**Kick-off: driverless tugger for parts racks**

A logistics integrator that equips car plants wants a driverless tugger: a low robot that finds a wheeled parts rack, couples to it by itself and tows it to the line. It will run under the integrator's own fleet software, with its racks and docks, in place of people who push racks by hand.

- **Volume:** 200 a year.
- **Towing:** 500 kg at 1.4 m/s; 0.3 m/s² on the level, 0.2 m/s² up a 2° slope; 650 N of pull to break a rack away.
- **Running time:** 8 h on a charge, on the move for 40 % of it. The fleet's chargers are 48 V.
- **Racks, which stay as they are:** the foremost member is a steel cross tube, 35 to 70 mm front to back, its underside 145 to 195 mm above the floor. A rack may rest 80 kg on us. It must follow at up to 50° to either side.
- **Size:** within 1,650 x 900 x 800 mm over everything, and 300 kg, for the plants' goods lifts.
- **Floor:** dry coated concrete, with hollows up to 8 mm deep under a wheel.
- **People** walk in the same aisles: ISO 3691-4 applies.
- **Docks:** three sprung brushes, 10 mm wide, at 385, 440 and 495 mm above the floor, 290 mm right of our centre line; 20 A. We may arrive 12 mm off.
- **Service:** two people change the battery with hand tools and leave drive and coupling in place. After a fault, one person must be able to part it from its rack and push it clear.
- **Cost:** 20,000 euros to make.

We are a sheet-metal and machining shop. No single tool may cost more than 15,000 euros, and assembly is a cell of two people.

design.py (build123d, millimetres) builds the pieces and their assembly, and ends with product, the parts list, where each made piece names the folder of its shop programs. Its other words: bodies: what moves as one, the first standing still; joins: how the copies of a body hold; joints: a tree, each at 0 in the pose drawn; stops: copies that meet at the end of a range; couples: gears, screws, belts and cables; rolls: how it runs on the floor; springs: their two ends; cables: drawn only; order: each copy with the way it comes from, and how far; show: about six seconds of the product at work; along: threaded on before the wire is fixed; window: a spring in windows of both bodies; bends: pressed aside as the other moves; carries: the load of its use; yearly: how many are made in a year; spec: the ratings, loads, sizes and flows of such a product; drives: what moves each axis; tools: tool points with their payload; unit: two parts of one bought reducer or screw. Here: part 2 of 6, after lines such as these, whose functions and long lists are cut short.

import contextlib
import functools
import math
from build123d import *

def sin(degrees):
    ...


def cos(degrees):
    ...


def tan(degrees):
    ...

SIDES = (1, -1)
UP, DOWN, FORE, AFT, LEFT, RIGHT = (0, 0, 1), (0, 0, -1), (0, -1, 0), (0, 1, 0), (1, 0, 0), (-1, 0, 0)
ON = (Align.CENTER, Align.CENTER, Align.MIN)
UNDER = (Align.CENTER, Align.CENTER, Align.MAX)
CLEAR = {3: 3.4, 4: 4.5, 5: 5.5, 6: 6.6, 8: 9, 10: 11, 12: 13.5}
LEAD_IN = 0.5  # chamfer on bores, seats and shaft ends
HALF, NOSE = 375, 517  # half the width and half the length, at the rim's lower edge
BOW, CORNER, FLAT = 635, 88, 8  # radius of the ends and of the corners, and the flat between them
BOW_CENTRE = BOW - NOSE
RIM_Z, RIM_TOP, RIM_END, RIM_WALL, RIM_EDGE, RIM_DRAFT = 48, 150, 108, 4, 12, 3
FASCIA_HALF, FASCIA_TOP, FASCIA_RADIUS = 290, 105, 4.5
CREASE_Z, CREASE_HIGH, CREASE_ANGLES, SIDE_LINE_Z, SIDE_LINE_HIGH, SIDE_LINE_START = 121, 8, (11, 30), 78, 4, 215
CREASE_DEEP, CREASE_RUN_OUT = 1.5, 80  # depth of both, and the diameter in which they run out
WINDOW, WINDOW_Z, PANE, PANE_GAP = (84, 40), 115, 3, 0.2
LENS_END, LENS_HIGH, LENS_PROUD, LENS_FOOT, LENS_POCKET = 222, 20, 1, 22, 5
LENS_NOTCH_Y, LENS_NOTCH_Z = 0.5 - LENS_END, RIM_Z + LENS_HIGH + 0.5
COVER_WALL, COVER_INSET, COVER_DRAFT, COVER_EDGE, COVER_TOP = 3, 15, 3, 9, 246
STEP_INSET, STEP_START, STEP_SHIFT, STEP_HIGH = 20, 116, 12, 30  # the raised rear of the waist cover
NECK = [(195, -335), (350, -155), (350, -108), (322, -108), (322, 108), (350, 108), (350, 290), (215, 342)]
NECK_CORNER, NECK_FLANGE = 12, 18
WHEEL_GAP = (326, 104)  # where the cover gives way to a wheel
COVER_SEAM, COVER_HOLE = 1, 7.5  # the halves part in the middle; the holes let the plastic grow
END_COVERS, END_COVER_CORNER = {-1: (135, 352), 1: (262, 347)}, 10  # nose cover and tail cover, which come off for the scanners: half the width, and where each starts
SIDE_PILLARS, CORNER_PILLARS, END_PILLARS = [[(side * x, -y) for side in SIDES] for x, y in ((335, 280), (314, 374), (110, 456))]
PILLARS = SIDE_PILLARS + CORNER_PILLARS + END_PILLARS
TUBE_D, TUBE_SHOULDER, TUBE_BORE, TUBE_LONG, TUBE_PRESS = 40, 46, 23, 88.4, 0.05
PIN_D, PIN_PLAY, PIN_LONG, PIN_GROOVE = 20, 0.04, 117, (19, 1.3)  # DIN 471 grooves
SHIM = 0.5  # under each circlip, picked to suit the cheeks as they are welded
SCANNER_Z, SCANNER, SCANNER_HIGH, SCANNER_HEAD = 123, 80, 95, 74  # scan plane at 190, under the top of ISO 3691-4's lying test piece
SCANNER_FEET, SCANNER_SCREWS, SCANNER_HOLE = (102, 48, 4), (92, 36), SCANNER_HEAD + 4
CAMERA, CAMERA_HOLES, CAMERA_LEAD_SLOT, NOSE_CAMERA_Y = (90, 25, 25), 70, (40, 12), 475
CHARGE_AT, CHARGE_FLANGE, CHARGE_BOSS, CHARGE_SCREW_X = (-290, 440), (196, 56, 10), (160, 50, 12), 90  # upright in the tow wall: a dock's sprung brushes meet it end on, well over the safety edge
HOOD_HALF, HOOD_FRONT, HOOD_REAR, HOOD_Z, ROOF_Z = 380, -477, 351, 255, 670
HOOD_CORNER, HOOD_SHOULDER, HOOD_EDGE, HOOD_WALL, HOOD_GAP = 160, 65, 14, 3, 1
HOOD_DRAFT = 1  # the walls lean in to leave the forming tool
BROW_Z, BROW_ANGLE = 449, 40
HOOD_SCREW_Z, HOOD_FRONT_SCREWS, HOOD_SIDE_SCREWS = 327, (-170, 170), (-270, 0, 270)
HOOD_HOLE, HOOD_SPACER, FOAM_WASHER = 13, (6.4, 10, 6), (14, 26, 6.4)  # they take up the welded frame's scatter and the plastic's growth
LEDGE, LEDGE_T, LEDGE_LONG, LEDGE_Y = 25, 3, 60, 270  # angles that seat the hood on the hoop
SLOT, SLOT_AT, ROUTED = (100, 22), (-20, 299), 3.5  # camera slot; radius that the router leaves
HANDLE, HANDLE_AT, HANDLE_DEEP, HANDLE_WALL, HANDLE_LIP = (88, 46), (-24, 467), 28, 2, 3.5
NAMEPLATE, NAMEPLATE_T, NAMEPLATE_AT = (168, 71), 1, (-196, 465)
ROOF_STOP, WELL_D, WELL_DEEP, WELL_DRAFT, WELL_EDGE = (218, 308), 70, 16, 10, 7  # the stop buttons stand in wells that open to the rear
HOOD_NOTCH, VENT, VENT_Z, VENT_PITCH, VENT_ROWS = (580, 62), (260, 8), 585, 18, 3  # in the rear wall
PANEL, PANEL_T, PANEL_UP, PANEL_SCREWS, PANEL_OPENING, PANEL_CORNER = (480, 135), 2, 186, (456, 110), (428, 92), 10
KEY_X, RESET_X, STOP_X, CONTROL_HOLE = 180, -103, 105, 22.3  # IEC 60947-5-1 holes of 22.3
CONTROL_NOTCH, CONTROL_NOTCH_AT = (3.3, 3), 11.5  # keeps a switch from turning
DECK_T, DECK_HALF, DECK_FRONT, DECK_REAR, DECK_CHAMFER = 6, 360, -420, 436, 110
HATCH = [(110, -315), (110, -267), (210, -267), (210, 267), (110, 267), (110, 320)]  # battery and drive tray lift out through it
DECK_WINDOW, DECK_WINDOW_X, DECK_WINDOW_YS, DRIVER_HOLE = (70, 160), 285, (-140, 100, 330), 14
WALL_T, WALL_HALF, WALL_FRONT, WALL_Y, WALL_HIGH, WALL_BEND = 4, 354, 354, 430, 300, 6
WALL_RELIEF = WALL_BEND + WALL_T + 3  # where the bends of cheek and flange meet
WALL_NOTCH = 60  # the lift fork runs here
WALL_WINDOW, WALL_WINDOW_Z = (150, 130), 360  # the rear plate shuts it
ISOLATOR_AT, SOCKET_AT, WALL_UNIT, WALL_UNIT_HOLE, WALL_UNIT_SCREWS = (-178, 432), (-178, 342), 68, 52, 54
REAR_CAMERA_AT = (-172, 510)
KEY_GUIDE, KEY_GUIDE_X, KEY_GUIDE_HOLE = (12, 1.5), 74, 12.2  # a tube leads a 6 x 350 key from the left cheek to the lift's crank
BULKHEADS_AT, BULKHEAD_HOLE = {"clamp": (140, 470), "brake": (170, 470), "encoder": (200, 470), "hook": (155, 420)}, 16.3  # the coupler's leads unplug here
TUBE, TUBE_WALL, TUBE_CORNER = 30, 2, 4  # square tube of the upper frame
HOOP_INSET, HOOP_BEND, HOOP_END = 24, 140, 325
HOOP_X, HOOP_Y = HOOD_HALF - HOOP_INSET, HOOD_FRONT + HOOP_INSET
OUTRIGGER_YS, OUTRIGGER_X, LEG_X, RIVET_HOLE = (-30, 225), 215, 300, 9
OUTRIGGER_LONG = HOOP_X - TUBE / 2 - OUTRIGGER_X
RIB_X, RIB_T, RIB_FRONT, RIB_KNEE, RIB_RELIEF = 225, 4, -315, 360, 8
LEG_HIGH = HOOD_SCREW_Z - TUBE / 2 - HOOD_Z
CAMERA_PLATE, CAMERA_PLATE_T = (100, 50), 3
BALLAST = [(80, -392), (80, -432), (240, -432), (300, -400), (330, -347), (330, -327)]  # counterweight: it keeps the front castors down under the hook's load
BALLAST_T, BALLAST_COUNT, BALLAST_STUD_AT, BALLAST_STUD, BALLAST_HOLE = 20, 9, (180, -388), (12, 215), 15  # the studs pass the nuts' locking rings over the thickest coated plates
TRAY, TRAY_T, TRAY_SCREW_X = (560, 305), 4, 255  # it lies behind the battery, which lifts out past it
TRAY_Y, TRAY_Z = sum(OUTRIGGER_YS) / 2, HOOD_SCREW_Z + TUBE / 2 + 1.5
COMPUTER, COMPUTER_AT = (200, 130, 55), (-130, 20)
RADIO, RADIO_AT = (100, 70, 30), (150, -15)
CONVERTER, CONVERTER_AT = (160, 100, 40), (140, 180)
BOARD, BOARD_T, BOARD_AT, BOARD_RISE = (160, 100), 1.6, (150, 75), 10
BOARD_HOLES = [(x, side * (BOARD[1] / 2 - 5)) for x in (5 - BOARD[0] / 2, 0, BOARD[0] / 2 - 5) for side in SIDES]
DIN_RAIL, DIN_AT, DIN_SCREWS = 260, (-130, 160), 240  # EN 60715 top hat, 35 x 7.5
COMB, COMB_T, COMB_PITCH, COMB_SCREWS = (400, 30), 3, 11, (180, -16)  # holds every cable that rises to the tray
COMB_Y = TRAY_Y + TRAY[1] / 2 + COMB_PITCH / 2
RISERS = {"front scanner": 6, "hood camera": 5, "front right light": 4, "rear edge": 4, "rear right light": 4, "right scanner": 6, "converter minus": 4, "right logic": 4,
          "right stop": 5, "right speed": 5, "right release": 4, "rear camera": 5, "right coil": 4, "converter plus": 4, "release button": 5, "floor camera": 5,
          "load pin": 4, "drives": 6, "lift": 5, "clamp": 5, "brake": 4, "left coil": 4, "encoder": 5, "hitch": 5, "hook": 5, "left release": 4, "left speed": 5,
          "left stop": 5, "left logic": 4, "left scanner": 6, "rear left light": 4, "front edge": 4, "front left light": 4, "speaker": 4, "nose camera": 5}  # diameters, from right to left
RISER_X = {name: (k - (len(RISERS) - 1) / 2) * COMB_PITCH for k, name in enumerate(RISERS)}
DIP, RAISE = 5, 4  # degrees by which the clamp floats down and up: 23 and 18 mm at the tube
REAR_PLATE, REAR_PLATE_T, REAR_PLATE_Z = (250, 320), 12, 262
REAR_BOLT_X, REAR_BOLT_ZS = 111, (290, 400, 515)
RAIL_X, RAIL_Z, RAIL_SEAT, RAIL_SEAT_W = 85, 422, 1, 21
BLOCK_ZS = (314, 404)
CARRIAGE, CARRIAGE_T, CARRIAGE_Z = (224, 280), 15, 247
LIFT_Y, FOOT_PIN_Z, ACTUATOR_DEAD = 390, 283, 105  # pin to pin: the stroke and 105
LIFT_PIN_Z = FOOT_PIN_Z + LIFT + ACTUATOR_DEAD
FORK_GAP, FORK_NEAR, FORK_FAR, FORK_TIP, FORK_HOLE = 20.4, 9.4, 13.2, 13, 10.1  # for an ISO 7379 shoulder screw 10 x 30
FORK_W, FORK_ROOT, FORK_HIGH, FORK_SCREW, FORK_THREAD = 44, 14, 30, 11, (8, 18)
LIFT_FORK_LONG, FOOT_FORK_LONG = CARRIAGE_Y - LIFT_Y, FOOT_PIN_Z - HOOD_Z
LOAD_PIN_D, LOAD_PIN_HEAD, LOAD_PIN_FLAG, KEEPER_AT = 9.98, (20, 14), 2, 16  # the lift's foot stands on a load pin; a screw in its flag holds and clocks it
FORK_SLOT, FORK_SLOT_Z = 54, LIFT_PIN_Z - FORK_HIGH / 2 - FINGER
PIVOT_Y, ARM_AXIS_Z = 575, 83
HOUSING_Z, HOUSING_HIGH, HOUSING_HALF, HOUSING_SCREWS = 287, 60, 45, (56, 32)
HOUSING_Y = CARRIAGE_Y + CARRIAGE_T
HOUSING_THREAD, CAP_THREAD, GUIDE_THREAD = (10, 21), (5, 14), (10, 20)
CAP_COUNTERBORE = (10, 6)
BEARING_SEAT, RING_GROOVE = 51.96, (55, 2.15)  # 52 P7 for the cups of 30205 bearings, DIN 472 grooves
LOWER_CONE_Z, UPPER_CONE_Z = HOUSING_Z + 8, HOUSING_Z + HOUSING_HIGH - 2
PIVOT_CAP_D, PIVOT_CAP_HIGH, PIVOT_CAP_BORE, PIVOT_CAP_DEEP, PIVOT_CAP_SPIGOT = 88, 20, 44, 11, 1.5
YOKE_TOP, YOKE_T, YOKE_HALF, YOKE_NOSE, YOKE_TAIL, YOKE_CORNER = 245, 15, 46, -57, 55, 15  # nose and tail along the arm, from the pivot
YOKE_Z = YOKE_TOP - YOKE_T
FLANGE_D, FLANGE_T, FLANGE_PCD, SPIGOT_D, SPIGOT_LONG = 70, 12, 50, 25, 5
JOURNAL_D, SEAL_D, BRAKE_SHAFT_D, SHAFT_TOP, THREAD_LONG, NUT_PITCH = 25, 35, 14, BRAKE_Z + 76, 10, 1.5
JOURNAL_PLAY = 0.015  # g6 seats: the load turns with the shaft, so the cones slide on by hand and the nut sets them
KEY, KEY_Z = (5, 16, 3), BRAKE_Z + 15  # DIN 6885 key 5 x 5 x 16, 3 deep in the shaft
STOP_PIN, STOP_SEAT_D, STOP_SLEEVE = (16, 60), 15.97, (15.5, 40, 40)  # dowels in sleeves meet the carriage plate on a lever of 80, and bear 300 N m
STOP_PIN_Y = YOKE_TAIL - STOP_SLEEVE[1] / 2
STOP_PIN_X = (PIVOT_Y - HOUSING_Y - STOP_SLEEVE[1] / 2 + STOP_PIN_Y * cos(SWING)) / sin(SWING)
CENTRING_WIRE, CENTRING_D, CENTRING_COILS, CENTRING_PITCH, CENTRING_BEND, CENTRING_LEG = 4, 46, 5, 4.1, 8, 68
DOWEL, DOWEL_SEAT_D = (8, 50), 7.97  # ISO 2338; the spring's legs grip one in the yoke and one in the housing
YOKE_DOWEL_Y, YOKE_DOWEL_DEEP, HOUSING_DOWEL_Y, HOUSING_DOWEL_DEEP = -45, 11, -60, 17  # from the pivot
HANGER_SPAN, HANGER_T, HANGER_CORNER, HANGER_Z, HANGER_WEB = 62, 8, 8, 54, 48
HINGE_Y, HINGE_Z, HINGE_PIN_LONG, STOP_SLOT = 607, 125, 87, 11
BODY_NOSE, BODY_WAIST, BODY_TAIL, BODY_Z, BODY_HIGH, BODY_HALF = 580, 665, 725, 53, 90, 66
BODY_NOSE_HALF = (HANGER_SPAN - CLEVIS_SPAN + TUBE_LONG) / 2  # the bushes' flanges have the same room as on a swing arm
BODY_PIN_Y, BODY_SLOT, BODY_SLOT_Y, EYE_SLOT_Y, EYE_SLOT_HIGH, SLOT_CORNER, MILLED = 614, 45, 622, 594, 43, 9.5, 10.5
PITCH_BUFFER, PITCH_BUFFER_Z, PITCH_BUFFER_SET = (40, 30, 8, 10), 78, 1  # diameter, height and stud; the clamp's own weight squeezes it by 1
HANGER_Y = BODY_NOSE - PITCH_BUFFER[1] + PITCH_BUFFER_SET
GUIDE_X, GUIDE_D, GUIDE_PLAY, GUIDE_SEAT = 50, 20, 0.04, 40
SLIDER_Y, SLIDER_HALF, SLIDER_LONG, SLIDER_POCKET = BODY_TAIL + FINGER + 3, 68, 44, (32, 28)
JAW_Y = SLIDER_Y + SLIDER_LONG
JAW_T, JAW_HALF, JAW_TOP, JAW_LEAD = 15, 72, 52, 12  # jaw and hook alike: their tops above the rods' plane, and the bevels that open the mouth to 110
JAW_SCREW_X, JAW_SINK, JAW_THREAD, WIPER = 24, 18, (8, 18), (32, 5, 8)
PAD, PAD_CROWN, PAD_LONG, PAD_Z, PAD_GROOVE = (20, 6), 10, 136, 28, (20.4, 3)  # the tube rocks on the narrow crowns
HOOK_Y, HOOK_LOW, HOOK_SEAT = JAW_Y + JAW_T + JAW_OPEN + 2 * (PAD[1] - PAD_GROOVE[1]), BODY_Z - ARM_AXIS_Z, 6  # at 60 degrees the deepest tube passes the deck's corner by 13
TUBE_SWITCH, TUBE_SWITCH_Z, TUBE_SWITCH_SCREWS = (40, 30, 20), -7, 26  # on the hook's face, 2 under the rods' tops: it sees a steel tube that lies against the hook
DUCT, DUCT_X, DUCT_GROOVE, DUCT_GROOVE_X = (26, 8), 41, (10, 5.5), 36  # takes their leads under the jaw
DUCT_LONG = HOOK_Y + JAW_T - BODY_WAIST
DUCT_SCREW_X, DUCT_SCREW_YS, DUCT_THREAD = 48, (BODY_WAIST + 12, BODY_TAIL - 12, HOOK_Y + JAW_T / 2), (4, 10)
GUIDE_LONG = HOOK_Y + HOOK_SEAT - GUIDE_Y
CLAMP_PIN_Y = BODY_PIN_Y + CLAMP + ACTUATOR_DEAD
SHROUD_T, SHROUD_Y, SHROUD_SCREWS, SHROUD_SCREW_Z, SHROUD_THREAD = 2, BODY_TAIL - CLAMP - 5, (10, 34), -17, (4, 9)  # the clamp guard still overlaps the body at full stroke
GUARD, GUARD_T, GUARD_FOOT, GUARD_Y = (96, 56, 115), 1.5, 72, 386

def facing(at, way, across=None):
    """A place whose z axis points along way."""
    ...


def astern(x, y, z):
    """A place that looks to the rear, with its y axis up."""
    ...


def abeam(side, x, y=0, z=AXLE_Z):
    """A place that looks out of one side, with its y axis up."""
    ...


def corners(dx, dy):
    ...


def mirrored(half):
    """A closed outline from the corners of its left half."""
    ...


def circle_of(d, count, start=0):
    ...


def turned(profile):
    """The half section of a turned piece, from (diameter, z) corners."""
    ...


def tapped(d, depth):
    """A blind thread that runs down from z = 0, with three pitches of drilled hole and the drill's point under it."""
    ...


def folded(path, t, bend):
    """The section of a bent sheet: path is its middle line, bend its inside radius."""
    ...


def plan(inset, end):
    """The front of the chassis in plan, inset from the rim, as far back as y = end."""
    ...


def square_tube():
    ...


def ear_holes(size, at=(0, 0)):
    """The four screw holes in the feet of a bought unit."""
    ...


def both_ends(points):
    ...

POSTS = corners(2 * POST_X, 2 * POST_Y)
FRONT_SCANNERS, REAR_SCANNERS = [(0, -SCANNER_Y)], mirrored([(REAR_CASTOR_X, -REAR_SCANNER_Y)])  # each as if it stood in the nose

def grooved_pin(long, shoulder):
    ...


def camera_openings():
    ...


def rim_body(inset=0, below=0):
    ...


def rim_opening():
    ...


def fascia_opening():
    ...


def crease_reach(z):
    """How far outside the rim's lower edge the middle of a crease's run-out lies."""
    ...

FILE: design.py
def make_rim():
    """The white band round the nose; the tail has the same one."""
    with BuildPart() as rim:
        add(rim_body())
        add(rim_body(RIM_WALL, 5), mode=Mode.SUBTRACT)
        split(bisect_by=Plane.XZ.offset(RIM_END), keep=Keep.TOP)
        with BuildSketch(Plane.XY.offset(RIM_TOP)):
            add(rim_opening())
            with Locations(*PILLARS):
                Circle(COVER_HOLE / 2)
        extrude(amount=-2 * RIM_WALL, mode=Mode.SUBTRACT)
        with BuildSketch(Plane.XZ.offset(NOSE + 1)):
            add(fascia_opening())
            with Locations((0, WINDOW_Z)):
                RectangleRounded(*WINDOW, FASCIA_RADIUS)
        extrude(amount=-90, mode=Mode.SUBTRACT)
        with BuildSketch(Plane.XY.offset(CREASE_Z)):
            SlotArc(CenterArc((0, BOW_CENTRE), BOW + crease_reach(CREASE_Z), CREASE_ANGLES[0] - 90, CREASE_ANGLES[1] - CREASE_ANGLES[0]), CREASE_RUN_OUT)
            mirror(about=Plane.YZ)
        extrude(amount=CREASE_HIGH, dir=UP, mode=Mode.SUBTRACT)
        with BuildSketch(Plane.XY.offset(SIDE_LINE_Z)):
            with GridLocations(2 * (HALF + crease_reach(SIDE_LINE_Z)), 1, 2, 1):
                SlotCenterToCenter(2 * SIDE_LINE_START, CREASE_RUN_OUT, rotation=90)
        extrude(amount=SIDE_LINE_HIGH, mode=Mode.SUBTRACT)
        with Locations((0, LENS_NOTCH_Y, LENS_NOTCH_Z)):  # notches for the lights
            Box(3 * HALF, NOSE, 2 * LENS_HIGH, align=(Align.CENTER, Align.MAX, Align.MAX), mode=Mode.SUBTRACT)
    return rim.part


def pane(size, radius):
    with BuildPart() as glass:
        with BuildSketch():
            RectangleRounded(size[0] - 2 * PANE_GAP, size[1] - 2 * PANE_GAP, radius - PANE_GAP)
        extrude(amount=PANE)
    return glass.part


def make_nose_window():
    return pane(WINDOW, FASCIA_RADIUS)


def neck_plan():
    with BuildSketch() as outline:
        Polygon(*mirrored(NECK), align=None)
        fillet(outline.vertices(), NECK_CORNER)
    return outline.sketch


def on_base(rise, inset):
    """A rise of the waist cover, blended into the flat round it."""
    with BuildPart() as body:
        with Locations((0, 0, RIM_TOP + COVER_WALL - inset)):
            Box(2 * HALF, 2 * NOSE, 2 * COVER_WALL, align=UNDER)
        add(rise)
        fillet(max((face for face in body.faces() if face.inner_wires()), key=lambda face: face.area).inner_wires()[0].edges(), COVER_WALL + inset)
    return body.part


COVER_BASE, COVER_LEAN = Plane.XY.offset(RIM_TOP), COVER_WALL * tan(COVER_DRAFT)


@functools.cache
def step_body(inset=0, start=STEP_START):
    """The raised rear of the waist on its base."""
    with BuildPart() as step:
        with BuildSketch(COVER_BASE) as outline:
            with Locations((0, -STEP_SHIFT)):
                add(plan(STEP_INSET - COVER_LEAN + inset, -start - STEP_SHIFT - inset), rotation=180)
            fillet(outline.vertices().group_by(Axis.Y)[0], NECK_CORNER - inset)
        extrude(amount=STEP_HIGH + COVER_WALL - inset)
        draft(step.faces().filter_by(Axis.Z, reverse=True), COVER_BASE, COVER_DRAFT)
        fillet(step.edges().group_by(Axis.Z)[-1], COVER_EDGE - inset)
    return on_base(step.part, inset)


@functools.cache
def waist_body(inset=0):
    """The two rises of the waist cover on their base: the neck, and the step behind it."""
    with BuildPart() as neck:
        with BuildSketch(COVER_BASE):
            add(neck_plan())
            offset(amount=COVER_LEAN - inset)
        extrude(amount=COVER_TOP - inset - RIM_TOP, taper=COVER_DRAFT)
        fillet(neck.edges().group_by(Axis.Z)[-1], COVER_EDGE - inset)
    with BuildPart() as body:
        add(step_body(inset))
        add(on_base(neck.part, inset))
        fillet(body.edges(Select.NEW).group_by(Axis.Z)[-1].sort_by(Axis.Y)[-1], COVER_WALL + inset)
    return body.part


def apron():
    with BuildSketch() as outline:
        add(plan(COVER_INSET, 0))
        mirror(about=Plane.XZ)
        with Locations(*[(side * (WHEEL_GAP[0] + 50), 0) for side in SIDES]):
            RectangleRounded(100, 2 * WHEEL_GAP[1], 10, mode=Mode.SUBTRACT)
    return outline.sketch


def neck_opening():
    (x0, y0), (x1, y1), (x2, y2), (x3, y3) = NECK[0], NECK[1], NECK[-2], NECK[-1]
    half = [(x0 - NECK_FLANGE, y0 + NECK_FLANGE), (NECK[3][0] - NECK_FLANGE, y1 - NECK_FLANGE), (NECK[3][0] - NECK_FLANGE, y2 - 4), (x3 - 4, y3 - NECK_FLANGE)]
    with BuildSketch() as opening:
        Polygon(*mirrored(half), align=None)
        fillet(opening.vertices(), 20)
    return opening.sketch


def end_field(end, gap=0):
    """Where the nose cover (end -1) or the tail cover (end 1) lies in plan, with a gap round it."""
    half, start = END_COVERS[end]
    with BuildSketch() as field:
        with Locations((0, end * NOSE)):
            RectangleRounded(2 * (half + gap), 2 * (NOSE - start + gap), END_COVER_CORNER + gap)
    return field.sketch


def end_cover_outline(end):
    with BuildSketch() as outline:
        add(apron())
        add(end_field(end), mode=Mode.INTERSECT)
    return outline.sketch


def at_tail(points):
    return [(x, -y) for x, y in points]


def nose_cover_opening():
    with BuildSketch() as opening:
        with Locations(*FRONT_SCANNERS):
            RectangleRounded(SCANNER + 4, SCANNER + 4, 10)
    return opening.sketch


def tail_cover_openings():
    with BuildSketch() as openings:
        with Locations(*at_tail(REAR_SCANNERS)):
            Circle(SCANNER_HOLE / 2)
    return openings.sketch


def make_nose_cover():
    """Two screws hold it; it lifts off over the front scanner, and bares all its screws."""
    with BuildPart() as cover:
        with BuildSketch():
            add(end_cover_outline(-1))
            add(nose_cover_opening(), mode=Mode.SUBTRACT)
            with Locations(*END_PILLARS):
                Circle(COVER_HOLE / 2, mode=Mode.SUBTRACT)
        extrude(amount=COVER_WALL, dir=UP)
    return cover.part


def make_tail_cover():
    """Two screws hold it; it lifts off over the rear scanners and draws out sideways, with the coupler in its place."""
    with BuildPart() as cover:
        add(step_body(0))
        add(step_body(COVER_WALL), mode=Mode.SUBTRACT)
        with BuildSketch():
            add(end_cover_outline(1))
            add(tail_cover_openings(), mode=Mode.SUBTRACT)
            with Locations(*at_tail(END_PILLARS)):
                Circle(COVER_HOLE / 2, mode=Mode.SUBTRACT)
        extrude(amount=HOOD_Z, dir=UP, mode=Mode.INTERSECT)
    return cover.part


COVER_HOLES = SIDE_PILLARS + CORNER_PILLARS + at_tail(CORNER_PILLARS)


def waist_half(side):
    """With its wheel off, each half slides out sideways from under the deck."""
    with BuildPart() as cover:
        add(waist_body())
        add(waist_body(COVER_WALL), mode=Mode.SUBTRACT)
        with BuildSketch():
            add(apron())
        extrude(amount=HOOD_Z, mode=Mode.INTERSECT)
        with BuildSketch(Plane.XY.offset(COVER_TOP)):
            add(neck_opening())
        extrude(amount=-COVER_WALL - 1, mode=Mode.SUBTRACT)
        with BuildSketch(Plane.XY.offset(RIM_TOP)):
            for end in END_COVERS:
                add(end_field(end, COVER_SEAM))
            with Locations(*COVER_HOLES):
                Circle(COVER_HOLE / 2)
        extrude(amount=STEP_HIGH + 2 * COVER_WALL, mode=Mode.SUBTRACT)
        split(bisect_by=Plane.YZ.offset(COVER_SEAM / 2))
        if side < 0:
            mirror(about=Plane.YZ, mode=Mode.REPLACE)
    return cover.part


def make_left_waist_cover():
    return waist_half(1)


def make_right_waist_cover():
    return waist_half(-1)


# ---------------------------------------------------------------- frame of the towing module
LEGS = [(side * LEG_X, y) for y in OUTRIGGER_YS for side in SIDES]
TRAY_HOLES = [(side * TRAY_SCREW_X, y) for y in OUTRIGGER_YS for side in SIDES]
GUARD_HOLES = [(side * (GUARD[0] / 2 + GUARD_FOOT) / 2, GUARD_Y) for side in SIDES]
REAR_BOLTS = [(side * REAR_BOLT_X, z) for side in SIDES for z in REAR_BOLT_ZS]
WALL_UNIT_HOLES = [(x + dx, z + dz) for x, z in (ISOLATOR_AT, SOCKET_AT) for dx, dz in corners(WALL_UNIT_SCREWS, WALL_UNIT_SCREWS)]


def hatch():
    with BuildSketch() as opening:
        Polygon(*mirrored(HATCH), align=None)
        fillet(opening.vertices(), 10)
    return opening.sketch


def make_deck():
    half = [(DECK_HALF - DECK_CHAMFER, DECK_FRONT), (DECK_HALF, DECK_FRONT + DECK_CHAMFER), (DECK_HALF, DECK_REAR)]
    with BuildPart() as deck:
        with BuildSketch() as outline:
            Polygon(*mirrored(half), align=None)
            fillet(outline.vertices(), 15)
            add(hatch(), mode=Mode.SUBTRACT)
            with Locations(*mirrored([(DECK_WINDOW_X, y) for y in DECK_WINDOW_YS])):
                RectangleRounded(*DECK_WINDOW, 20, mode=Mode.SUBTRACT)
            with Locations(*POSTS):
                Circle(CLEAR[10] / 2, mode=Mode.SUBTRACT)
            with Locations(*LEGS, *[(side * FORK_SCREW, LIFT_Y) for side in SIDES]):  # vents of the legs, screws of the foot fork
                Circle(CLEAR[8] / 2, mode=Mode.SUBTRACT)
            with Locations(*both_ends(PILLARS[:2])):  # way in for a driver to the covers' screws
                Circle(DRIVER_HOLE / 2, mode=Mode.SUBTRACT)
        extrude(amount=DECK_T)
    return deck.part


def make_tow_wall():
    """The black box behind the hood: a web with two cheeks and a top flange. Its origin is the web's outer foot."""
    t, half, deep, relief = WALL_T, WALL_HALF - WALL_T / 2, WALL_Y - WALL_FRONT, WALL_RELIEF
    with BuildPart() as wall:
        extrude(folded([(-half, -deep), (-half, -t / 2), (half, -t / 2), (half, -deep)], t, WALL_BEND), amount=WALL_HIGH, dir=UP)
        with Locations((0, 0, WALL_HIGH)):
            Box(2 * WALL_HALF, 2 * relief, 2 * relief, mode=Mode.SUBTRACT)
        with BuildSketch(Plane.YZ):
            add(folded([(-t / 2, WALL_HIGH - relief), (-t / 2, WALL_HIGH - t / 2), (-deep, WALL_HIGH - t / 2)], t, WALL_BEND))
        extrude(amount=WALL_HALF - relief, both=True)
        with Locations((0, -relief, WALL_HIGH)):  # the flange reaches out to the cheeks
            Box(2 * (WALL_HALF - t - 0.5), deep - relief, t, align=(Align.CENTER, Align.MAX, Align.MAX))
        with BuildSketch(Plane.XZ.offset(-1)):
            with Locations((0, FORK_SLOT_Z - HOOD_Z)):
                RectangleRounded(WALL_NOTCH, WALL_HIGH, 8, align=(Align.CENTER, Align.MIN))
        extrude(amount=deep + 2, mode=Mode.SUBTRACT)
        with BuildSketch(Plane.XZ.shift_origin((0, 0, -HOOD_Z))):
            with Locations(*REAR_BOLTS):
                Circle(CLEAR[10] / 2)
            with Locations(ISOLATOR_AT, SOCKET_AT):
                Circle(WALL_UNIT_HOLE / 2)
            with Locations(*WALL_UNIT_HOLES):  # M5
                Circle(2.5)
            with Locations(*BULKHEADS_AT.values()):
                Circle(BULKHEAD_HOLE / 2)
            with Locations(REAR_CAMERA_AT):
                add(camera_openings())
            with Locations((0, WALL_WINDOW_Z)):
                RectangleRounded(*WALL_WINDOW, 20)
            with Locations(CHARGE_AT):
                RectangleRounded(CHARGE_BOSS[1] + 2, CHARGE_BOSS[0] + 2, 4)
                with GridLocations(1, 2 * CHARGE_SCREW_X, 1, 2):  # M5
                    Circle(2.5)
        extrude(amount=t, mode=Mode.SUBTRACT)
        with BuildSketch(Plane(Pos(0, -WALL_Y, -HOOD_Z) * RELEASE)):
            Circle(CONTROL_HOLE / 2)
            with Locations((0, CONTROL_NOTCH_AT)):
                Rectangle(*CONTROL_NOTCH)
        extrude(amount=-t, mode=Mode.SUBTRACT)
        with Locations(abeam(1, WALL_HALF, LIFT_Y - WALL_Y, CRANK_Z - HOOD_Z)):
            Hole(KEY_GUIDE_HOLE / 2, t)
        with Locations(*[(x, y - WALL_Y, WALL_HIGH) for x, y in GUARD_HOLES]):  # M5
            Hole(2.5, t)
    return wall.part


def make_rib():
    """Leads the hook's load from the tow wall along the deck to the posts. Its x runs to the rear, its y up from the deck."""
    back, top, c = WALL_Y - WALL_T, WALL_HIGH - WALL_T, RIB_RELIEF
    with BuildPart() as rib:
        with BuildSketch() as outline:
            Polygon((RIB_FRONT, 0), (back - c, 0), (back, c), (back, top - c), (back - c, top), (RIB_KNEE, top), (RIB_KNEE, LEG_HIGH), (RIB_FRONT, LEG_HIGH), align=None)
            fillet([outline.vertices().sort_by_distance((x, LEG_HIGH, 0))[0] for x in (RIB_KNEE, RIB_FRONT)], c)
            with Locations((LIFT_Y, CRANK_Z - HOOD_Z)):
                Circle(KEY_GUIDE_HOLE / 2, mode=Mode.SUBTRACT)
        extrude(amount=RIB_T)
    return rib.part


def make_key_guide():
    d, wall = KEY_GUIDE
    with BuildPart() as guide:
        Cylinder(d / 2, WALL_HALF - KEY_GUIDE_X, align=ON)
        Hole(d / 2 - wall)
    return guide.part


def hoop_places(out):
    """Where the hood's eight screws meet a face that lies out beyond the hoop's outer side."""
    return [*[facing((x, HOOP_Y - TUBE / 2 - out, HOOD_SCREW_Z), FORE) for x in HOOD_FRONT_SCREWS],
            *[abeam(side, HOOP_X + TUBE / 2 + out, y, HOOD_SCREW_Z) for side in SIDES for y in HOOD_SIDE_SCREWS]]


def make_hoop():
    with BuildPart() as hoop:
        with BuildLine():
            FilletPolyline((HOOP_X, HOOP_END), (HOOP_X, HOOP_Y), (-HOOP_X, HOOP_Y), (-HOOP_X, HOOP_END), radius=HOOP_BEND)
        with BuildSketch(Plane(origin=(HOOP_X, HOOP_END, 0), x_dir=LEFT, z_dir=FORE)):
            add(square_tube())
        sweep()
        with Locations(*[Pos(0, 0, -HOOD_SCREW_Z) * at for at in hoop_places(0)]):
            Hole(RIVET_HOLE / 2, 2 * TUBE_WALL)
    return hoop.part


def make_outrigger():
    """Lies on a rib and a leg, and carries the hoop and the control tray."""
    with BuildPart() as tube:
        with BuildSketch(Plane.YZ):
            add(square_tube())
        extrude(amount=OUTRIGGER_LONG)
        with Locations((TRAY_SCREW_X - OUTRIGGER_X, 0, TUBE / 2)):
            Hole(RIVET_HOLE / 2, 2 * TUBE_WALL)
    return tube.part


def make_leg():
    with BuildPart() as leg:
        extrude(square_tube(), amount=LEG_HIGH)
    return leg.part


def make_camera_plate():
    """z = 0 is the face on the hoop; the origin is the camera's middle."""
    with BuildPart() as plate:
        with BuildSketch():
            with Locations((0, -CAMERA[1] / 2)):
                RectangleRounded(*CAMERA_PLATE, 4, align=(Align.CENTER, Align.MIN))
            add(camera_openings(), mode=Mode.SUBTRACT)
        extrude(amount=CAMERA_PLATE_T)
    return plate.part


def make_ballast_plate():
    with BuildPart() as plate:
        with BuildSketch() as outline:
            Polygon(*mirrored(BALLAST), align=None)
            fillet(outline.vertices(), 8)
            with Locations(*mirrored([BALLAST_STUD_AT])):  # clears the stud's weld collar
                Circle(BALLAST_HOLE / 2, mode=Mode.SUBTRACT)
        extrude(amount=BALLAST_T)
    return plate.part


TRAY_UNIT_HOLES = [*ear_holes(COMPUTER, COMPUTER_AT), *ear_holes(RADIO, RADIO_AT), *ear_holes(CONVERTER, CONVERTER_AT)]
DIN_HOLES = [(DIN_AT[0] + side * DIN_SCREWS / 2, DIN_AT[1]) for side in SIDES]
BOARD_POSTS = [(BOARD_AT[0] + x, BOARD_AT[1] + y) for x, y in BOARD_HOLES]
COMB_HOLES = [(k * COMB_SCREWS[0], COMB_Y + COMB_SCREWS[1]) for k in (1, 0, -1)]
STANDOFF_HOLE = 4.2


def make_control_tray():
    with BuildPart() as tray:
        with BuildSketch():
            RectangleRounded(*TRAY, 10)
            for holes, d in ((TRAY_HOLES, CLEAR[6]), (TRAY_UNIT_HOLES + DIN_HOLES + COMB_HOLES, 4), (BOARD_POSTS, STANDOFF_HOLE)):  # 4: M4
                with Locations(*[(x, y - TRAY_Y) for x, y in holes]):
                    Circle(d / 2, mode=Mode.SUBTRACT)
        extrude(amount=TRAY_T)
    return tray.part


def make_cable_comb():
    """Overhangs the tray's rear edge; each cable snaps into its own keyhole."""
    with BuildPart() as comb:
        with BuildSketch():
            with Locations((0, COMB_PITCH / 2)):
                RectangleRounded(*COMB, 3, align=(Align.CENTER, Align.MAX))
            for name, d in RISERS.items():
                with Locations((RISER_X[name], 0)):
                    Circle(d / 2, mode=Mode.SUBTRACT)
                    Rectangle(0.8 * d, COMB_PITCH, align=(Align.CENTER, Align.MIN), mode=Mode.SUBTRACT)
            with Locations(*[(x, y - COMB_Y) for x, y in COMB_HOLES]):
                Circle(CLEAR[4] / 2, mode=Mode.SUBTRACT)
        extrude(amount=COMB_T)
    return comb.part


def make_interface_board():
    with BuildPart() as board:
        with BuildSketch():
            Rectangle(*BOARD)
            with Locations(*BOARD_HOLES):
                Circle(1.6, mode=Mode.SUBTRACT)
        extrude(amount=BOARD_T)
    return board.part


# ---------------------------------------------------------------- hood
def lean(z):
    return (z - HOOD_Z) * tan(HOOD_DRAFT)


def on_flank(side, y, z):
    """A place on the hood's side, square to it."""
    return facing((side * (HOOD_HALF - lean(z)), y, z), (side * cos(HOOD_DRAFT), 0, sin(HOOD_DRAFT)), (0, side, 0))


HOOD_SCREWS = hoop_places(HOOP_INSET - TUBE / 2 - lean(HOOD_SCREW_Z))  # on the hood's outside
BROW = Plane((0, HOOD_FRONT + lean(BROW_Z), BROW_Z), x_dir=LEFT, z_dir=(0, -sin(BROW_ANGLE), cos(BROW_ANGLE)))
ON_PANEL = BROW.location * Pos(0, PANEL_UP, 0)
ROOF_STOPS = [(side * ROOF_STOP[0], ROOF_STOP[1], ROOF_Z - WELL_DEEP) for side in SIDES]
VENTS = [(side * (VENT[0] / 2 + 20), VENT_Z + row * VENT_PITCH) for side in SIDES for row in range(VENT_ROWS)]


def stop_well(inset):
    with BuildPart() as well:
        with BuildSketch(Plane.XY.offset(-inset)):
            with Locations((0, WELL_D)):
                SlotCenterToCenter(2 * WELL_D, WELL_D + 2 * inset, rotation=90)
        extrude(amount=2 * WELL_DEEP)
        draft(well.faces().filter_by(Axis.Z, reverse=True), Plane.XY, -WELL_DRAFT)
        fillet(well.edges().group_by(Axis.Z)[0], WELL_EDGE + inset)
    return well.part


@functools.cache
def hood_body(inset=0, below=0):
    low, off = HOOD_Z - below, inset - below * tan(HOOD_DRAFT)
    with BuildPart() as body:
        with BuildSketch(Plane.XY.offset(low)):
            with Locations((0, (HOOD_FRONT + HOOD_REAR) / 2)):
                Rectangle(2 * (HOOD_HALF - off), HOOD_REAR - HOOD_FRONT - 2 * off)
        extrude(amount=ROOF_Z - inset - low, taper=HOOD_DRAFT)
        split(bisect_by=BROW.offset(-inset), keep=Keep.BOTTOM)
        fillet(body.edges().filter_by(lambda e: e.center().Y < BROW.origin.Y + inset and low + 1 < e.center().Z < BROW_Z - 50), HOOD_CORNER - inset)
        fillet(body.edges().filter_by(Axis.Y).group_by(Axis.Z)[-1], HOOD_SHOULDER - inset)
        flats = body.faces().filter_by(GeomType.PLANE)
        brow, back = [max(flats, key=lambda f: f.normal_at().dot(way)) for way in (BROW.z_dir, Vector(AFT))]
        fillet([e for e in brow.edges() + back.edges() if e.center().Z > low + 1], HOOD_EDGE - inset)
        with Locations(*ROOF_STOPS):
            add(stop_well(inset), mode=Mode.SUBTRACT)
        fillet(body.edges(Select.NEW), WELL_EDGE - inset)
    return body.part


def rear_openings():
    with BuildSketch() as openings:
        with Locations((0, HOOD_Z)):
            RectangleRounded(HOOD_NOTCH[0], 2 * HOOD_NOTCH[1], 10)
        with Locations(*VENTS):
            SlotOverall(*VENT)
    return openings.sketch


def make_hood():
    through = 5 * HOOD_WALL
    with BuildPart() as hood:
        add(hood_body(0, -HOOD_GAP))
        add(hood_body(HOOD_WALL, 5), mode=Mode.SUBTRACT)
        with BuildSketch(Plane(ON_PANEL).offset(1)):
            RectangleRounded(*PANEL_OPENING, PANEL_CORNER)
            with Locations(*corners(*PANEL_SCREWS)):
                Circle(CLEAR[6] / 2)
        with BuildSketch(Plane.XZ.offset(-HOOD_FRONT)):
            with Locations(SLOT_AT):
                RectangleRounded(*SLOT, ROUTED)
        for side in SIDES:
            with BuildSketch(Plane(abeam(side, HOOD_HALF, *HANDLE_AT))):
                RectangleRounded(*HANDLE, ROUTED)
        with BuildSketch(Plane(astern(0, HOOD_REAR + 1, 0))):
            add(rear_openings())
        extrude(amount=-through, mode=Mode.SUBTRACT)
        with Locations(*HOOD_SCREWS):
            Hole(HOOD_HOLE / 2, through)
        with Locations(*ROOF_STOPS):
            Hole(CONTROL_HOLE / 2, through)
    return hood.part


def make_hood_ledge():
    with BuildPart() as ledge:
        with BuildSketch(Plane.YZ):
            Polygon((0, 0), (LEDGE, 0), (LEDGE, LEDGE_T), (LEDGE_T, LEDGE_T), (LEDGE_T, LEDGE), (0, LEDGE), align=None)
        extrude(amount=LEDGE_LONG / 2, both=True)
    return ledge.part


def make_hood_window():
    return pane(SLOT, ROUTED)


def make_handle():
    """A pocket to lift the hood by."""
    with BuildPart() as handle:
        with BuildSketch():
            RectangleRounded(HANDLE[0] + 2 * HANDLE_LIP, HANDLE[1] + 2 * HANDLE_LIP, 5)
        extrude(amount=1.5)
        with BuildSketch():
            RectangleRounded(HANDLE[0] - 1, HANDLE[1] - 1, 5)
        extrude(amount=-HANDLE_DEEP)
        with BuildSketch(Plane.XY.offset(1.5)):
            RectangleRounded(HANDLE[0] - 1 - 2 * HANDLE_WALL, HANDLE[1] - 1 - 2 * HANDLE_WALL, 5 - HANDLE_WALL)
        extrude(amount=HANDLE_WALL - HANDLE_DEEP - 1.5, mode=Mode.SUBTRACT)
    return handle.part


def make_nameplate():
    with BuildPart() as plate:
        with BuildSketch():
            RectangleRounded(*NAMEPLATE, 8)
        extrude(amount=NAMEPLATE_T)
    return plate.part


def make_control_panel():
    with BuildPart() as panel:
        with BuildSketch():
            RectangleRounded(*PANEL, PANEL_CORNER)
            Rectangle(LCD_BEZEL_W + 0.6, LCD_BEZEL_H + 0.6, mode=Mode.SUBTRACT)
            with GridLocations(LCD_HX, LCD_HY, 2, 2):
                Circle(STANDOFF_HOLE / 2, mode=Mode.SUBTRACT)
            with Locations(*corners(*PANEL_SCREWS)):
                Circle(CLEAR[5] / 2, mode=Mode.SUBTRACT)
            with Locations(*[(x, 0) for x in (-KEY_X, RESET_X, STOP_X, KEY_X)]):
                Circle(CONTROL_HOLE / 2, mode=Mode.SUBTRACT)
            with Locations(*[(x, CONTROL_NOTCH_AT) for x in (-KEY_X, RESET_X, KEY_X)]):
                Rectangle(*CONTROL_NOTCH, mode=Mode.SUBTRACT)
        extrude(amount=PANEL_T)
    return panel.part

# ---------------------------------------------------------------- coupler
FLANGE_HOLES = circle_of(FLANGE_PCD, 4, 45)


def brake_holes(between=False):
    """The brake's three screws, or the cap's, which lie between them."""
    return circle_of(BRAKE_PCD, 3, 30 if between else 90)


def rail_holes():
    return [(side * RAIL_X, RAIL_Z + (k - 2) * RAIL_PITCH) for side in SIDES for k in range(5)]


def block_holes():
    return [(side * RAIL_X + dx, z + dz) for side in SIDES for z in BLOCK_ZS for dx, dz in corners(RAIL_BY, RAIL_BX)]


HOUSING_HOLES = [(x, HOUSING_Z + HOUSING_HIGH / 2 + z) for x, z in corners(*HOUSING_SCREWS)]
FORK_MIDDLE = (FORK_FAR - FORK_NEAR) / 2  # the tapped cheek is the thicker one
FORK_WIDE = FORK_NEAR + FORK_GAP + FORK_FAR
SEAT_X = RAIL_X - 10 + RAIL_SEAT_W / 2  # each rail lies against the inner shoulder of its seat


def make_rear_plate():
    """x across, y up from its lower edge, z to the rear; the carriage plate lies likewise."""
    with BuildPart() as plate:
        with BuildSketch() as outline:
            Rectangle(*REAR_PLATE, align=(Align.CENTER, Align.MIN))
            with Locations((0, FORK_SLOT_Z - REAR_PLATE_Z)):  # open at the top, so that the fork has nothing to crush against
                Rectangle(FORK_SLOT, REAR_PLATE[1], align=(Align.CENTER, Align.MIN), mode=Mode.SUBTRACT)
            fillet(outline.vertices(), 8)
            for holes, d in ((REAR_BOLTS, 10), (rail_holes(), 5)):  # M10, M5
                with Locations(*[(x, z - REAR_PLATE_Z) for x, z in holes]):
                    Circle(d / 2, mode=Mode.SUBTRACT)
        extrude(amount=REAR_PLATE_T)
        with Locations(*[(side * SEAT_X, 0, REAR_PLATE_T) for side in SIDES]):
            Box(RAIL_SEAT_W, 3 * REAR_PLATE[1], 2 * RAIL_SEAT, mode=Mode.SUBTRACT)
    return plate.part


def make_carriage_plate():
    fork = [(side * FORK_SCREW, LIFT_PIN_Z) for side in SIDES]
    with BuildPart() as plate:
        with BuildSketch():
            RectangleRounded(*CARRIAGE, 8, align=(Align.CENTER, Align.MIN))
            for holes, d in ((block_holes(), CLEAR[5]), (HOUSING_HOLES, CLEAR[10]), (fork, CLEAR[8])):
                with Locations(*[(x, z - CARRIAGE_Z) for x, z in holes]):
                    Circle(d / 2, mode=Mode.SUBTRACT)
        extrude(amount=CARRIAGE_T)
    return plate.part


def fork(long, thick, far_hole):
    """A block that stands on z = 0 and takes an actuator's eye at z = long, on a pin along x."""
    with BuildPart() as block:
        with Locations((FORK_MIDDLE, 0, 0)):
            Box(FORK_WIDE, thick, long + FORK_TIP, align=ON)
        with Locations((0, 0, long - FORK_ROOT)):
            Box(FORK_GAP, thick, 2 * FORK_ROOT, align=ON, mode=Mode.SUBTRACT)
        for way, d in ((RIGHT, FORK_HOLE), (LEFT, far_hole)):
            with Locations(facing((0, 0, long), way)):
                Cylinder(d / 2, FORK_WIDE, align=ON, mode=Mode.SUBTRACT)
    return block.part


def make_lift_fork():
    with BuildPart() as block:
        add(fork(LIFT_FORK_LONG, FORK_HIGH, 8))  # M8
        with Locations(*[facing((side * FORK_SCREW, 0, 0), DOWN) for side in SIDES]):
            add(tapped(*FORK_THREAD), mode=Mode.SUBTRACT)
    return block.part


def make_foot_fork():
    with BuildPart() as block:
        add(fork(FOOT_FORK_LONG, FORK_W, FORK_HOLE))
        with Locations(facing((0, KEEPER_AT, FOOT_FORK_LONG), RIGHT)):  # M4
            Cylinder(2, FORK_WIDE, align=ON, mode=Mode.SUBTRACT)
        with GridLocations(1, 2 * FORK_SCREW, 1, 2):  # M8
            Hole(4)
    return block.part


def housing_outline():
    with BuildSketch() as outline:
        Circle(HOUSING_HALF)
        Rectangle(2 * HOUSING_HALF, PIVOT_Y - HOUSING_Y, align=(Align.CENTER, Align.MAX))
    return outline.sketch


def ring_grooves():
    """Lower edges of the two circlip grooves, above the housing's underside."""
    return LOWER_CONE_Z + TAPER_T - HOUSING_Z, UPPER_CONE_Z - TAPER_T - RING_GROOVE[1] - HOUSING_Z


def make_pivot_housing():
    with BuildPart() as housing:
        extrude(housing_outline(), amount=HOUSING_HIGH)
        Hole(BEARING_SEAT / 2)
        chamfer(housing.edges().filter_by(GeomType.CIRCLE).filter_by(lambda e: e.is_closed), LEAD_IN)
        with Locations(*[(0, 0, z) for z in ring_grooves()]):
            Cylinder(RING_GROOVE[0] / 2, RING_GROOVE[1], align=ON, mode=Mode.SUBTRACT)
        with Locations(*[(x, y, HOUSING_HIGH) for x, y in brake_holes(between=True)]):
            add(tapped(*CAP_THREAD), mode=Mode.SUBTRACT)
        with Locations(*[facing((x, HOUSING_Y - PIVOT_Y, z - HOUSING_Z), FORE) for x, z in HOUSING_HOLES]):
            add(tapped(*HOUSING_THREAD), mode=Mode.SUBTRACT)
        with Locations(facing((0, HOUSING_DOWEL_Y, 0), DOWN)):
            Hole(DOWEL_SEAT_D / 2, HOUSING_DOWEL_DEEP)
    return housing.part


SHAFT_END, SHAFT_SHOULDER, SHAFT_NUT = SHAFT_TOP - YOKE_TOP, LOWER_CONE_Z - YOKE_TOP, UPPER_CONE_Z - YOKE_TOP + THREAD_LONG
THREAD_RELIEF = (22.6, 3.15, UPPER_CONE_Z - YOKE_TOP - 3.4)  # diameter, width, lower edge: it lies under the upper cone
BRAKE_SEAT_D, JOURNAL_SEAT_D, SEAL_LEAD = BRAKE_SHAFT_D - 0.02, JOURNAL_D - JOURNAL_PLAY, 1.5
SHAFT_SPIGOT = [(SPIGOT_D - 0.03 - 2 * LEAD_IN, -SPIGOT_LONG), (SPIGOT_D - 0.03, LEAD_IN - SPIGOT_LONG), (SPIGOT_D - 0.03, 0), (FLANGE_D, 0)]


def pivot_shaft_profile(stock=0):
    """From the encoder's end down to the flange; z = 0 is the face on the yoke. stock stays on the diameters that are ground."""
    c, relief, brake, journal, seal = LEAD_IN, THREAD_RELIEF[2], BRAKE_SEAT_D + stock, JOURNAL_SEAT_D + stock, SEAL_D + stock
    return [(BRAKE_SEAT_D - 2 * c, SHAFT_END), (brake, SHAFT_END - c - stock / 2), (brake, SHAFT_NUT), (JOURNAL_D - 2.4, SHAFT_NUT), (JOURNAL_D, SHAFT_NUT - 1.2),
            (JOURNAL_D, relief + 2), (journal, relief + 1), (journal, SHAFT_SHOULDER), (SEAL_D - 1.2, SHAFT_SHOULDER), (seal, SHAFT_SHOULDER - SEAL_LEAD * (1 + stock / 1.2)),
            (seal, FLANGE_T), (FLANGE_D - 2 * c, FLANGE_T), (FLANGE_D, FLANGE_T - c)]


def keyway():
    with BuildSketch() as slot:
        SlotOverall(KEY[1], KEY[0], rotation=90)
    return slot.sketch


def make_pivot_shaft():
    with BuildPart() as shaft:
        revolve(turned([(0, SHAFT_END), *pivot_shaft_profile(), *SHAFT_SPIGOT[::-1], (0, -SPIGOT_LONG)]), Axis.Z)
        with BuildSketch(Plane.XZ):
            with Locations((THREAD_RELIEF[0] / 2, THREAD_RELIEF[2])):
                Rectangle(3, THREAD_RELIEF[1], align=Align.MIN)
        revolve(axis=Axis.Z, mode=Mode.SUBTRACT)
        with BuildSketch(Plane(astern(0, BRAKE_SHAFT_D / 2 - KEY[2], KEY_Z - YOKE_TOP))):
            add(keyway())
        extrude(amount=KEY[2], mode=Mode.SUBTRACT)
        with Locations(*FLANGE_HOLES):  # M8
            Hole(4)
    return shaft.part


CAP_HOLE = BRAKE_SHAFT_D + 6
CAP_OUTSIDE = [(BEARING_SEAT - 0.06 - 2 * LEAD_IN, -PIVOT_CAP_SPIGOT), (BEARING_SEAT - 0.06, LEAD_IN - PIVOT_CAP_SPIGOT), (BEARING_SEAT - 0.06, 0), (PIVOT_CAP_D, 0)]
CAP_INSIDE = [(PIVOT_CAP_BORE, -PIVOT_CAP_SPIGOT), (PIVOT_CAP_BORE, PIVOT_CAP_DEEP), (CAP_HOLE, PIVOT_CAP_DEEP)]


def make_pivot_cap():
    with BuildPart() as cap:
        revolve(turned([*CAP_OUTSIDE, (PIVOT_CAP_D, PIVOT_CAP_HIGH), (CAP_HOLE, PIVOT_CAP_HIGH), *CAP_INSIDE[::-1]]), Axis.Z)
        with Locations(*[(x, y, PIVOT_CAP_HIGH) for x, y in brake_holes(between=True)]):
            CounterBoreHole(CLEAR[5] / 2, CAP_COUNTERBORE[0] / 2, CAP_COUNTERBORE[1])
        with Locations(*brake_holes()):  # M4 for the brake
            Hole(2)
    return cap.part


YOKE_STOPS = mirrored([(STOP_PIN_X, STOP_PIN_Y)])


def make_yoke():
    """The head of the swinging arm, with two wings for the stop pins. Its origin is under the pivot."""
    with BuildPart() as yoke:
        with BuildSketch() as outline:
            with Locations((0, YOKE_TAIL)):
                Rectangle(2 * YOKE_HALF, YOKE_TAIL - YOKE_NOSE, align=(Align.CENTER, Align.MAX))
            chamfer(outline.vertices().group_by(Axis.Y)[0], 2 * YOKE_CORNER)
            with Locations((0, STOP_PIN_Y)):
                SlotCenterToCenter(2 * STOP_PIN_X, STOP_SLEEVE[1])
            fillet(outline.vertices().filter_by(lambda v: abs(v.X) < YOKE_HALF + 1 and v.Y < STOP_PIN_Y), YOKE_CORNER)
        extrude(amount=YOKE_T)
        Hole(SPIGOT_D / 2)
        with Locations(*YOKE_STOPS):
            Hole(STOP_SEAT_D / 2)
        chamfer(yoke.edges().filter_by(lambda e: e.is_closed).group_by(Axis.Z)[-1], LEAD_IN)
        with Locations(*FLANGE_HOLES):
            Hole(CLEAR[8] / 2)
        with Locations((0, YOKE_DOWEL_Y, YOKE_T)):
            Hole(DOWEL_SEAT_D / 2, YOKE_DOWEL_DEEP)
    return yoke.part


CENTRING_LEG_X = (DOWEL[0] + CENTRING_WIRE) / 2
CENTRING_TURN = math.degrees(math.asin((CENTRING_BEND - CENTRING_LEG_X) / (CENTRING_D / 2 + CENTRING_BEND)))  # where a leg leaves the coil
CENTRING_KNEE = (CENTRING_D / 2 + CENTRING_BEND) * cos(CENTRING_TURN)
CENTRING_RISE = CENTRING_PITCH * (CENTRING_COILS - CENTRING_TURN / 180)
CENTRING_TIPS = [(side * CENTRING_LEG_X, -CENTRING_LEG, CENTRING_WIRE / 2 + rise) for side, rise in zip(SIDES, (0, CENTRING_RISE))]


def make_centring_spring():
    """Its legs cross, so that a swing to either side winds it tighter."""
    with BuildPart() as spring:
        for side, tip in zip(SIDES, CENTRING_TIPS):
            with BuildLine(Plane.XY.offset(tip[2])):
                knee = (tip[0], -CENTRING_KNEE)
                Line(tip[:2], knee)
                JernArc(knee, (0, 1), CENTRING_BEND, side * (90 - CENTRING_TURN))
            with BuildSketch(Plane(origin=tip, z_dir=AFT)):
                Circle(CENTRING_WIRE / 2 - 0.02)
            sweep()
        add(ring(CENTRING_D - CENTRING_WIRE, CENTRING_D + CENTRING_WIRE, 0, CENTRING_RISE + CENTRING_WIRE))
    return spring.part


HINGE_SHOULDER = HANGER_SPAN / 2 + HANGER_T + SHIM + 0.1


def make_hanger_cheek():
    """Two hang from the yoke. The slot ends the clamp's float. The origin lies on the hinge; x runs to the rear, y up."""
    web, tail, foot = HANGER_Y - HINGE_Y, PIVOT_Y + YOKE_TAIL - HINGE_Y, HANGER_Z - HINGE_Z
    front, knee, top = PIVOT_Y - HINGE_Y, foot + HANGER_WEB, YOKE_Z - HINGE_Z
    pin = Vector(BODY_PIN_Y - HINGE_Y, ARM_AXIS_Z - HINGE_Z)
    with BuildPart() as cheek:
        with BuildSketch() as outline:
            Polygon((web, foot), (tail, foot), (tail, top), (front, top), (front, knee), (web, knee), align=None)
            fillet([outline.vertices().sort_by_distance(corner)[0] for corner in ((front, knee, 0), (tail, foot, 0))], HANGER_CORNER)
            Circle(PIN_D / 2, mode=Mode.SUBTRACT)  # reamed in line after welding
            with PolarLocations(pin.length, 1, math.degrees(math.atan2(pin.Y, pin.X)) + (RAISE - DIP) / 2):
                SlotOverall(10 + pin.length * math.radians(DIP + RAISE) + 0.1, STOP_SLOT, rotation=90, mode=Mode.SUBTRACT)  # for the shoulder of 10
        extrude(amount=HANGER_T)
    return cheek.part


def make_hanger_web():
    """Ties the cheeks' feet and carries the buffer. It laps each cheek by half, which leaves a corner for the weld."""
    with BuildPart() as web:
        with Locations((0, HANGER_Z - PITCH_BUFFER_Z, 0)):
            Box(HANGER_SPAN + HANGER_T, HANGER_WEB, HANGER_T, align=(Align.CENTER, Align.MIN, Align.MIN))
        Hole(PITCH_BUFFER[2] / 2)  # M8
    return web.part


def make_hinge_pin():
    return grooved_pin(HINGE_PIN_LONG, HINGE_SHOULDER)


def body_outline():
    half = [(BODY_NOSE_HALF, BODY_NOSE), (BODY_NOSE_HALF, BODY_WAIST), (BODY_HALF, BODY_WAIST), (BODY_HALF, BODY_TAIL)]
    with BuildSketch() as outline:
        Polygon(*mirrored(half), align=None)
        fillet(outline.vertices().filter_by(lambda v: abs(v.X) < BODY_HALF - 1 and v.Y > BODY_NOSE + 1), MILLED)
        fillet(outline.vertices().filter_by(lambda v: abs(v.X) > BODY_HALF - 1 or v.Y < BODY_NOSE + 1), 3)
    return outline.sketch


def body_slot(wide, start, end, corner):
    with BuildSketch() as slot:
        with Locations((0, start)):
            RectangleRounded(wide, end - start, corner, align=(Align.CENTER, Align.MIN))
    return slot.sketch


ACTUATOR_SLOT, EYE_SLOT = (BODY_SLOT, BODY_SLOT_Y, BODY_TAIL + 15, MILLED), (FORK_GAP, EYE_SLOT_Y, BODY_SLOT_Y + 20, SLOT_CORNER)


def make_clamp_body():
    """Hinged in the hanger; it holds the guide rods, and the actuator stands in its slot. z = 0 is its underside."""
    axis = ARM_AXIS_Z - BODY_Z
    with BuildPart() as body:
        extrude(body_outline(), amount=BODY_HIGH, dir=UP)
        extrude(body_slot(*ACTUATOR_SLOT), amount=BODY_HIGH, mode=Mode.SUBTRACT)
        extrude(body_slot(*EYE_SLOT), amount=EYE_SLOT_HIGH, mode=Mode.SUBTRACT)
        with Locations(*[abeam(side, BODY_NOSE_HALF, HINGE_Y, HINGE_Z - BODY_Z) for side in SIDES]):
            CounterSinkHole(TUBE_BORE / 2, TUBE_BORE / 2 + LEAD_IN, BODY_NOSE_HALF, 90)
        with Locations(*[astern(side * GUIDE_X, BODY_TAIL, axis) for side in SIDES]):
            CounterBoreHole(CLEAR[10] / 2, GUIDE_D / 2, GUIDE_SEAT, BODY_TAIL - BODY_WAIST)
            Cone(GUIDE_D / 2 - LEAD_IN, GUIDE_D / 2 + LEAD_IN, 2 * LEAD_IN, align=UNDER, mode=Mode.SUBTRACT)
        for way, d in ((LEFT, FORK_HOLE), (RIGHT, 8)):  # 8: M8
            with Locations(facing((0, BODY_PIN_Y, axis), way)):
                Cylinder(d / 2, BODY_HALF, align=ON, mode=Mode.SUBTRACT)
        with Locations(*[facing((DUCT_SCREW_X, y, 0), DOWN) for y in DUCT_SCREW_YS[:2]]):
            add(tapped(*DUCT_THREAD), mode=Mode.SUBTRACT)
    return body.part


def make_guide_rod():
    with BuildPart() as rod:
        Cylinder((GUIDE_D - GUIDE_PLAY) / 2, GUIDE_LONG, align=ON)
        chamfer(rod.edges().filter_by(GeomType.CIRCLE), LEAD_IN)
        with Locations(facing((0, 0, GUIDE_LONG), UP), facing((0, 0, 0), DOWN)):
            add(tapped(*GUIDE_THREAD), mode=Mode.SUBTRACT)
    return rod.part


def slider_outline():
    with BuildSketch() as outline:
        with Locations((0, -FORK_MIDDLE)):
            RectangleRounded(2 * SLIDER_HALF, FORK_WIDE, 2)
    return outline.sketch


def slider_pocket():
    with BuildSketch() as pocket:
        RectangleRounded(SLIDER_POCKET[0], FORK_GAP, 5.5)
    return pocket.sketch


SHROUD_HOLES = [facing((side * SLIDER_HALF, SHROUD_SCREW_Z, z), (side, 0, 0)) for side in SIDES for z in SHROUD_SCREWS]


def make_slider():
    """x across, y up from the rods' plane, z to the rear."""
    with BuildPart() as slider:
        extrude(slider_outline(), amount=SLIDER_LONG)
        with GridLocations(2 * GUIDE_X, 1, 2, 1):
            Hole(TUBE_BORE / 2)
        chamfer(slider.edges().filter_by(lambda e: e.is_closed), LEAD_IN)
        extrude(slider_pocket(), amount=SLIDER_POCKET[1], mode=Mode.SUBTRACT)
        for way, d in (((0, 1, 0), FORK_HOLE), ((0, -1, 0), 8)):  # 8: M8
            with Locations(facing((0, 0, CLAMP_PIN_Y - SLIDER_Y), way)):
                Cylinder(d / 2, FORK_WIDE, align=ON, mode=Mode.SUBTRACT)
        with Locations(*[(side * JAW_SCREW_X, 0, SLIDER_LONG) for side in SIDES]):
            add(tapped(*JAW_THREAD), mode=Mode.SUBTRACT)
        with Locations(*SHROUD_HOLES):
            add(tapped(*SHROUD_THREAD), mode=Mode.SUBTRACT)
    return slider.part


JAW_LOW, SHROUD_TOP = -FORK_GAP / 2 - FORK_FAR, BODY_Z + BODY_HIGH + SHROUD_T - ARM_AXIS_Z  # from the rods' plane


def make_clamp_guard():
    """Rides on the slider and slides over the body, so that the gap between them is shut. It lies as the slider does."""
    x, top = SLIDER_HALF + SHROUD_T / 2, SHROUD_TOP + SHROUD_T / 2
    with BuildPart() as guard:
        with BuildSketch(Plane.XY.offset(SLIDER_LONG)):
            add(folded([(-x, JAW_LOW), (-x, top), (x, top), (x, JAW_LOW)], SHROUD_T, SHROUD_T))
        extrude(amount=JAW_Y - SHROUD_Y, dir=DOWN)
        with Locations(*[at * Pos(0, 0, SHROUD_T) for at in SHROUD_HOLES]):
            Hole(CLEAR[4] / 2, SHROUD_T)
    return guard.part


def grip_outline(low):
    with BuildSketch() as outline:
        with Locations((0, low)):
            RectangleRounded(2 * JAW_HALF, JAW_TOP - low, 4, align=(Align.CENTER, Align.MIN))
    return outline.sketch


def grip_plate(low):
    """Jaw and hook alike: z = 0 is the gripping face, with the groove for a pad and the bevel that leads the tube in."""
    with BuildPart() as plate:
        extrude(grip_outline(low), amount=-JAW_T)
        with BuildSketch(Plane.YZ):
            Polygon((JAW_TOP - JAW_LEAD, 0), (JAW_TOP, -JAW_LEAD), (JAW_TOP, 0), align=None)
            with Locations((PAD_Z, 0)):
                Rectangle(*PAD_GROOVE, align=(Align.CENTER, Align.MAX))
        extrude(amount=JAW_HALF, both=True, mode=Mode.SUBTRACT)
    return plate.part


def make_jaw():
    with BuildPart() as jaw:
        add(grip_plate(JAW_LOW))
        with GridLocations(2 * GUIDE_X, 1, 2, 1):  # seats of the wipers; the bushes' flanges lie behind them
            CounterSinkHole(WIPER[0] / 2, WIPER[0] / 2 + LEAD_IN, counter_sink_angle=90)
        with GridLocations(2 * JAW_SCREW_X, 1, 2, 1):
            CounterSinkHole(CLEAR[8] / 2, JAW_SINK / 2, counter_sink_angle=90)
    return jaw.part


PAD_SECTION = mirrored([(PAD[0] / 2, 0), (PAD[0] / 2, PAD_GROOVE[1]), (PAD_CROWN / 2, PAD[1])])


def make_jaw_pad():
    with BuildPart() as pad:
        with BuildSketch(Plane.YZ):
            Polygon(*PAD_SECTION, align=None)
        extrude(amount=PAD_LONG / 2, both=True)
    return pad.part


TUBE_SWITCH_HOLES = mirrored([(TUBE_SWITCH_SCREWS / 2, TUBE_SWITCH_Z)])
HOOK_DUCT_HOLE = (DUCT_SCREW_X, HOOK_LOW, -JAW_T / 2)
DUCT_HOLES = [(DUCT_SCREW_X - DUCT_X, y - BODY_WAIST - DUCT_LONG / 2) for y in DUCT_SCREW_YS]


def make_hook():
    """Rises behind the cart's cross tube."""
    with BuildPart() as hook:
        add(grip_plate(HOOK_LOW))
        with GridLocations(2 * GUIDE_X, 1, 2, 1):
            CounterBoreHole(CLEAR[10] / 2, GUIDE_D / 2, HOOK_SEAT)
            Cone(GUIDE_D / 2 - LEAD_IN, GUIDE_D / 2 + LEAD_IN, 2 * LEAD_IN, align=UNDER, mode=Mode.SUBTRACT)
        with Locations(*TUBE_SWITCH_HOLES):  # M4
            Hole(2)
        with Locations(facing(HOOK_DUCT_HOLE, (0, -1, 0))):
            add(tapped(*DUCT_THREAD), mode=Mode.SUBTRACT)
    return hook.part


def make_lead_duct():
    """Lies under the clamp's body and the hook, with its groove up."""
    with BuildPart() as duct:
        Box(DUCT[0], DUCT_LONG, DUCT[1], align=UNDER)
        with Locations((DUCT_GROOVE_X - DUCT_X, 0)):
            Box(DUCT_GROOVE[0], DUCT_LONG, DUCT_GROOVE[1], align=UNDER, mode=Mode.SUBTRACT)
        with Locations(*DUCT_HOLES):
            Hole(CLEAR[4] / 2)
    return duct.part
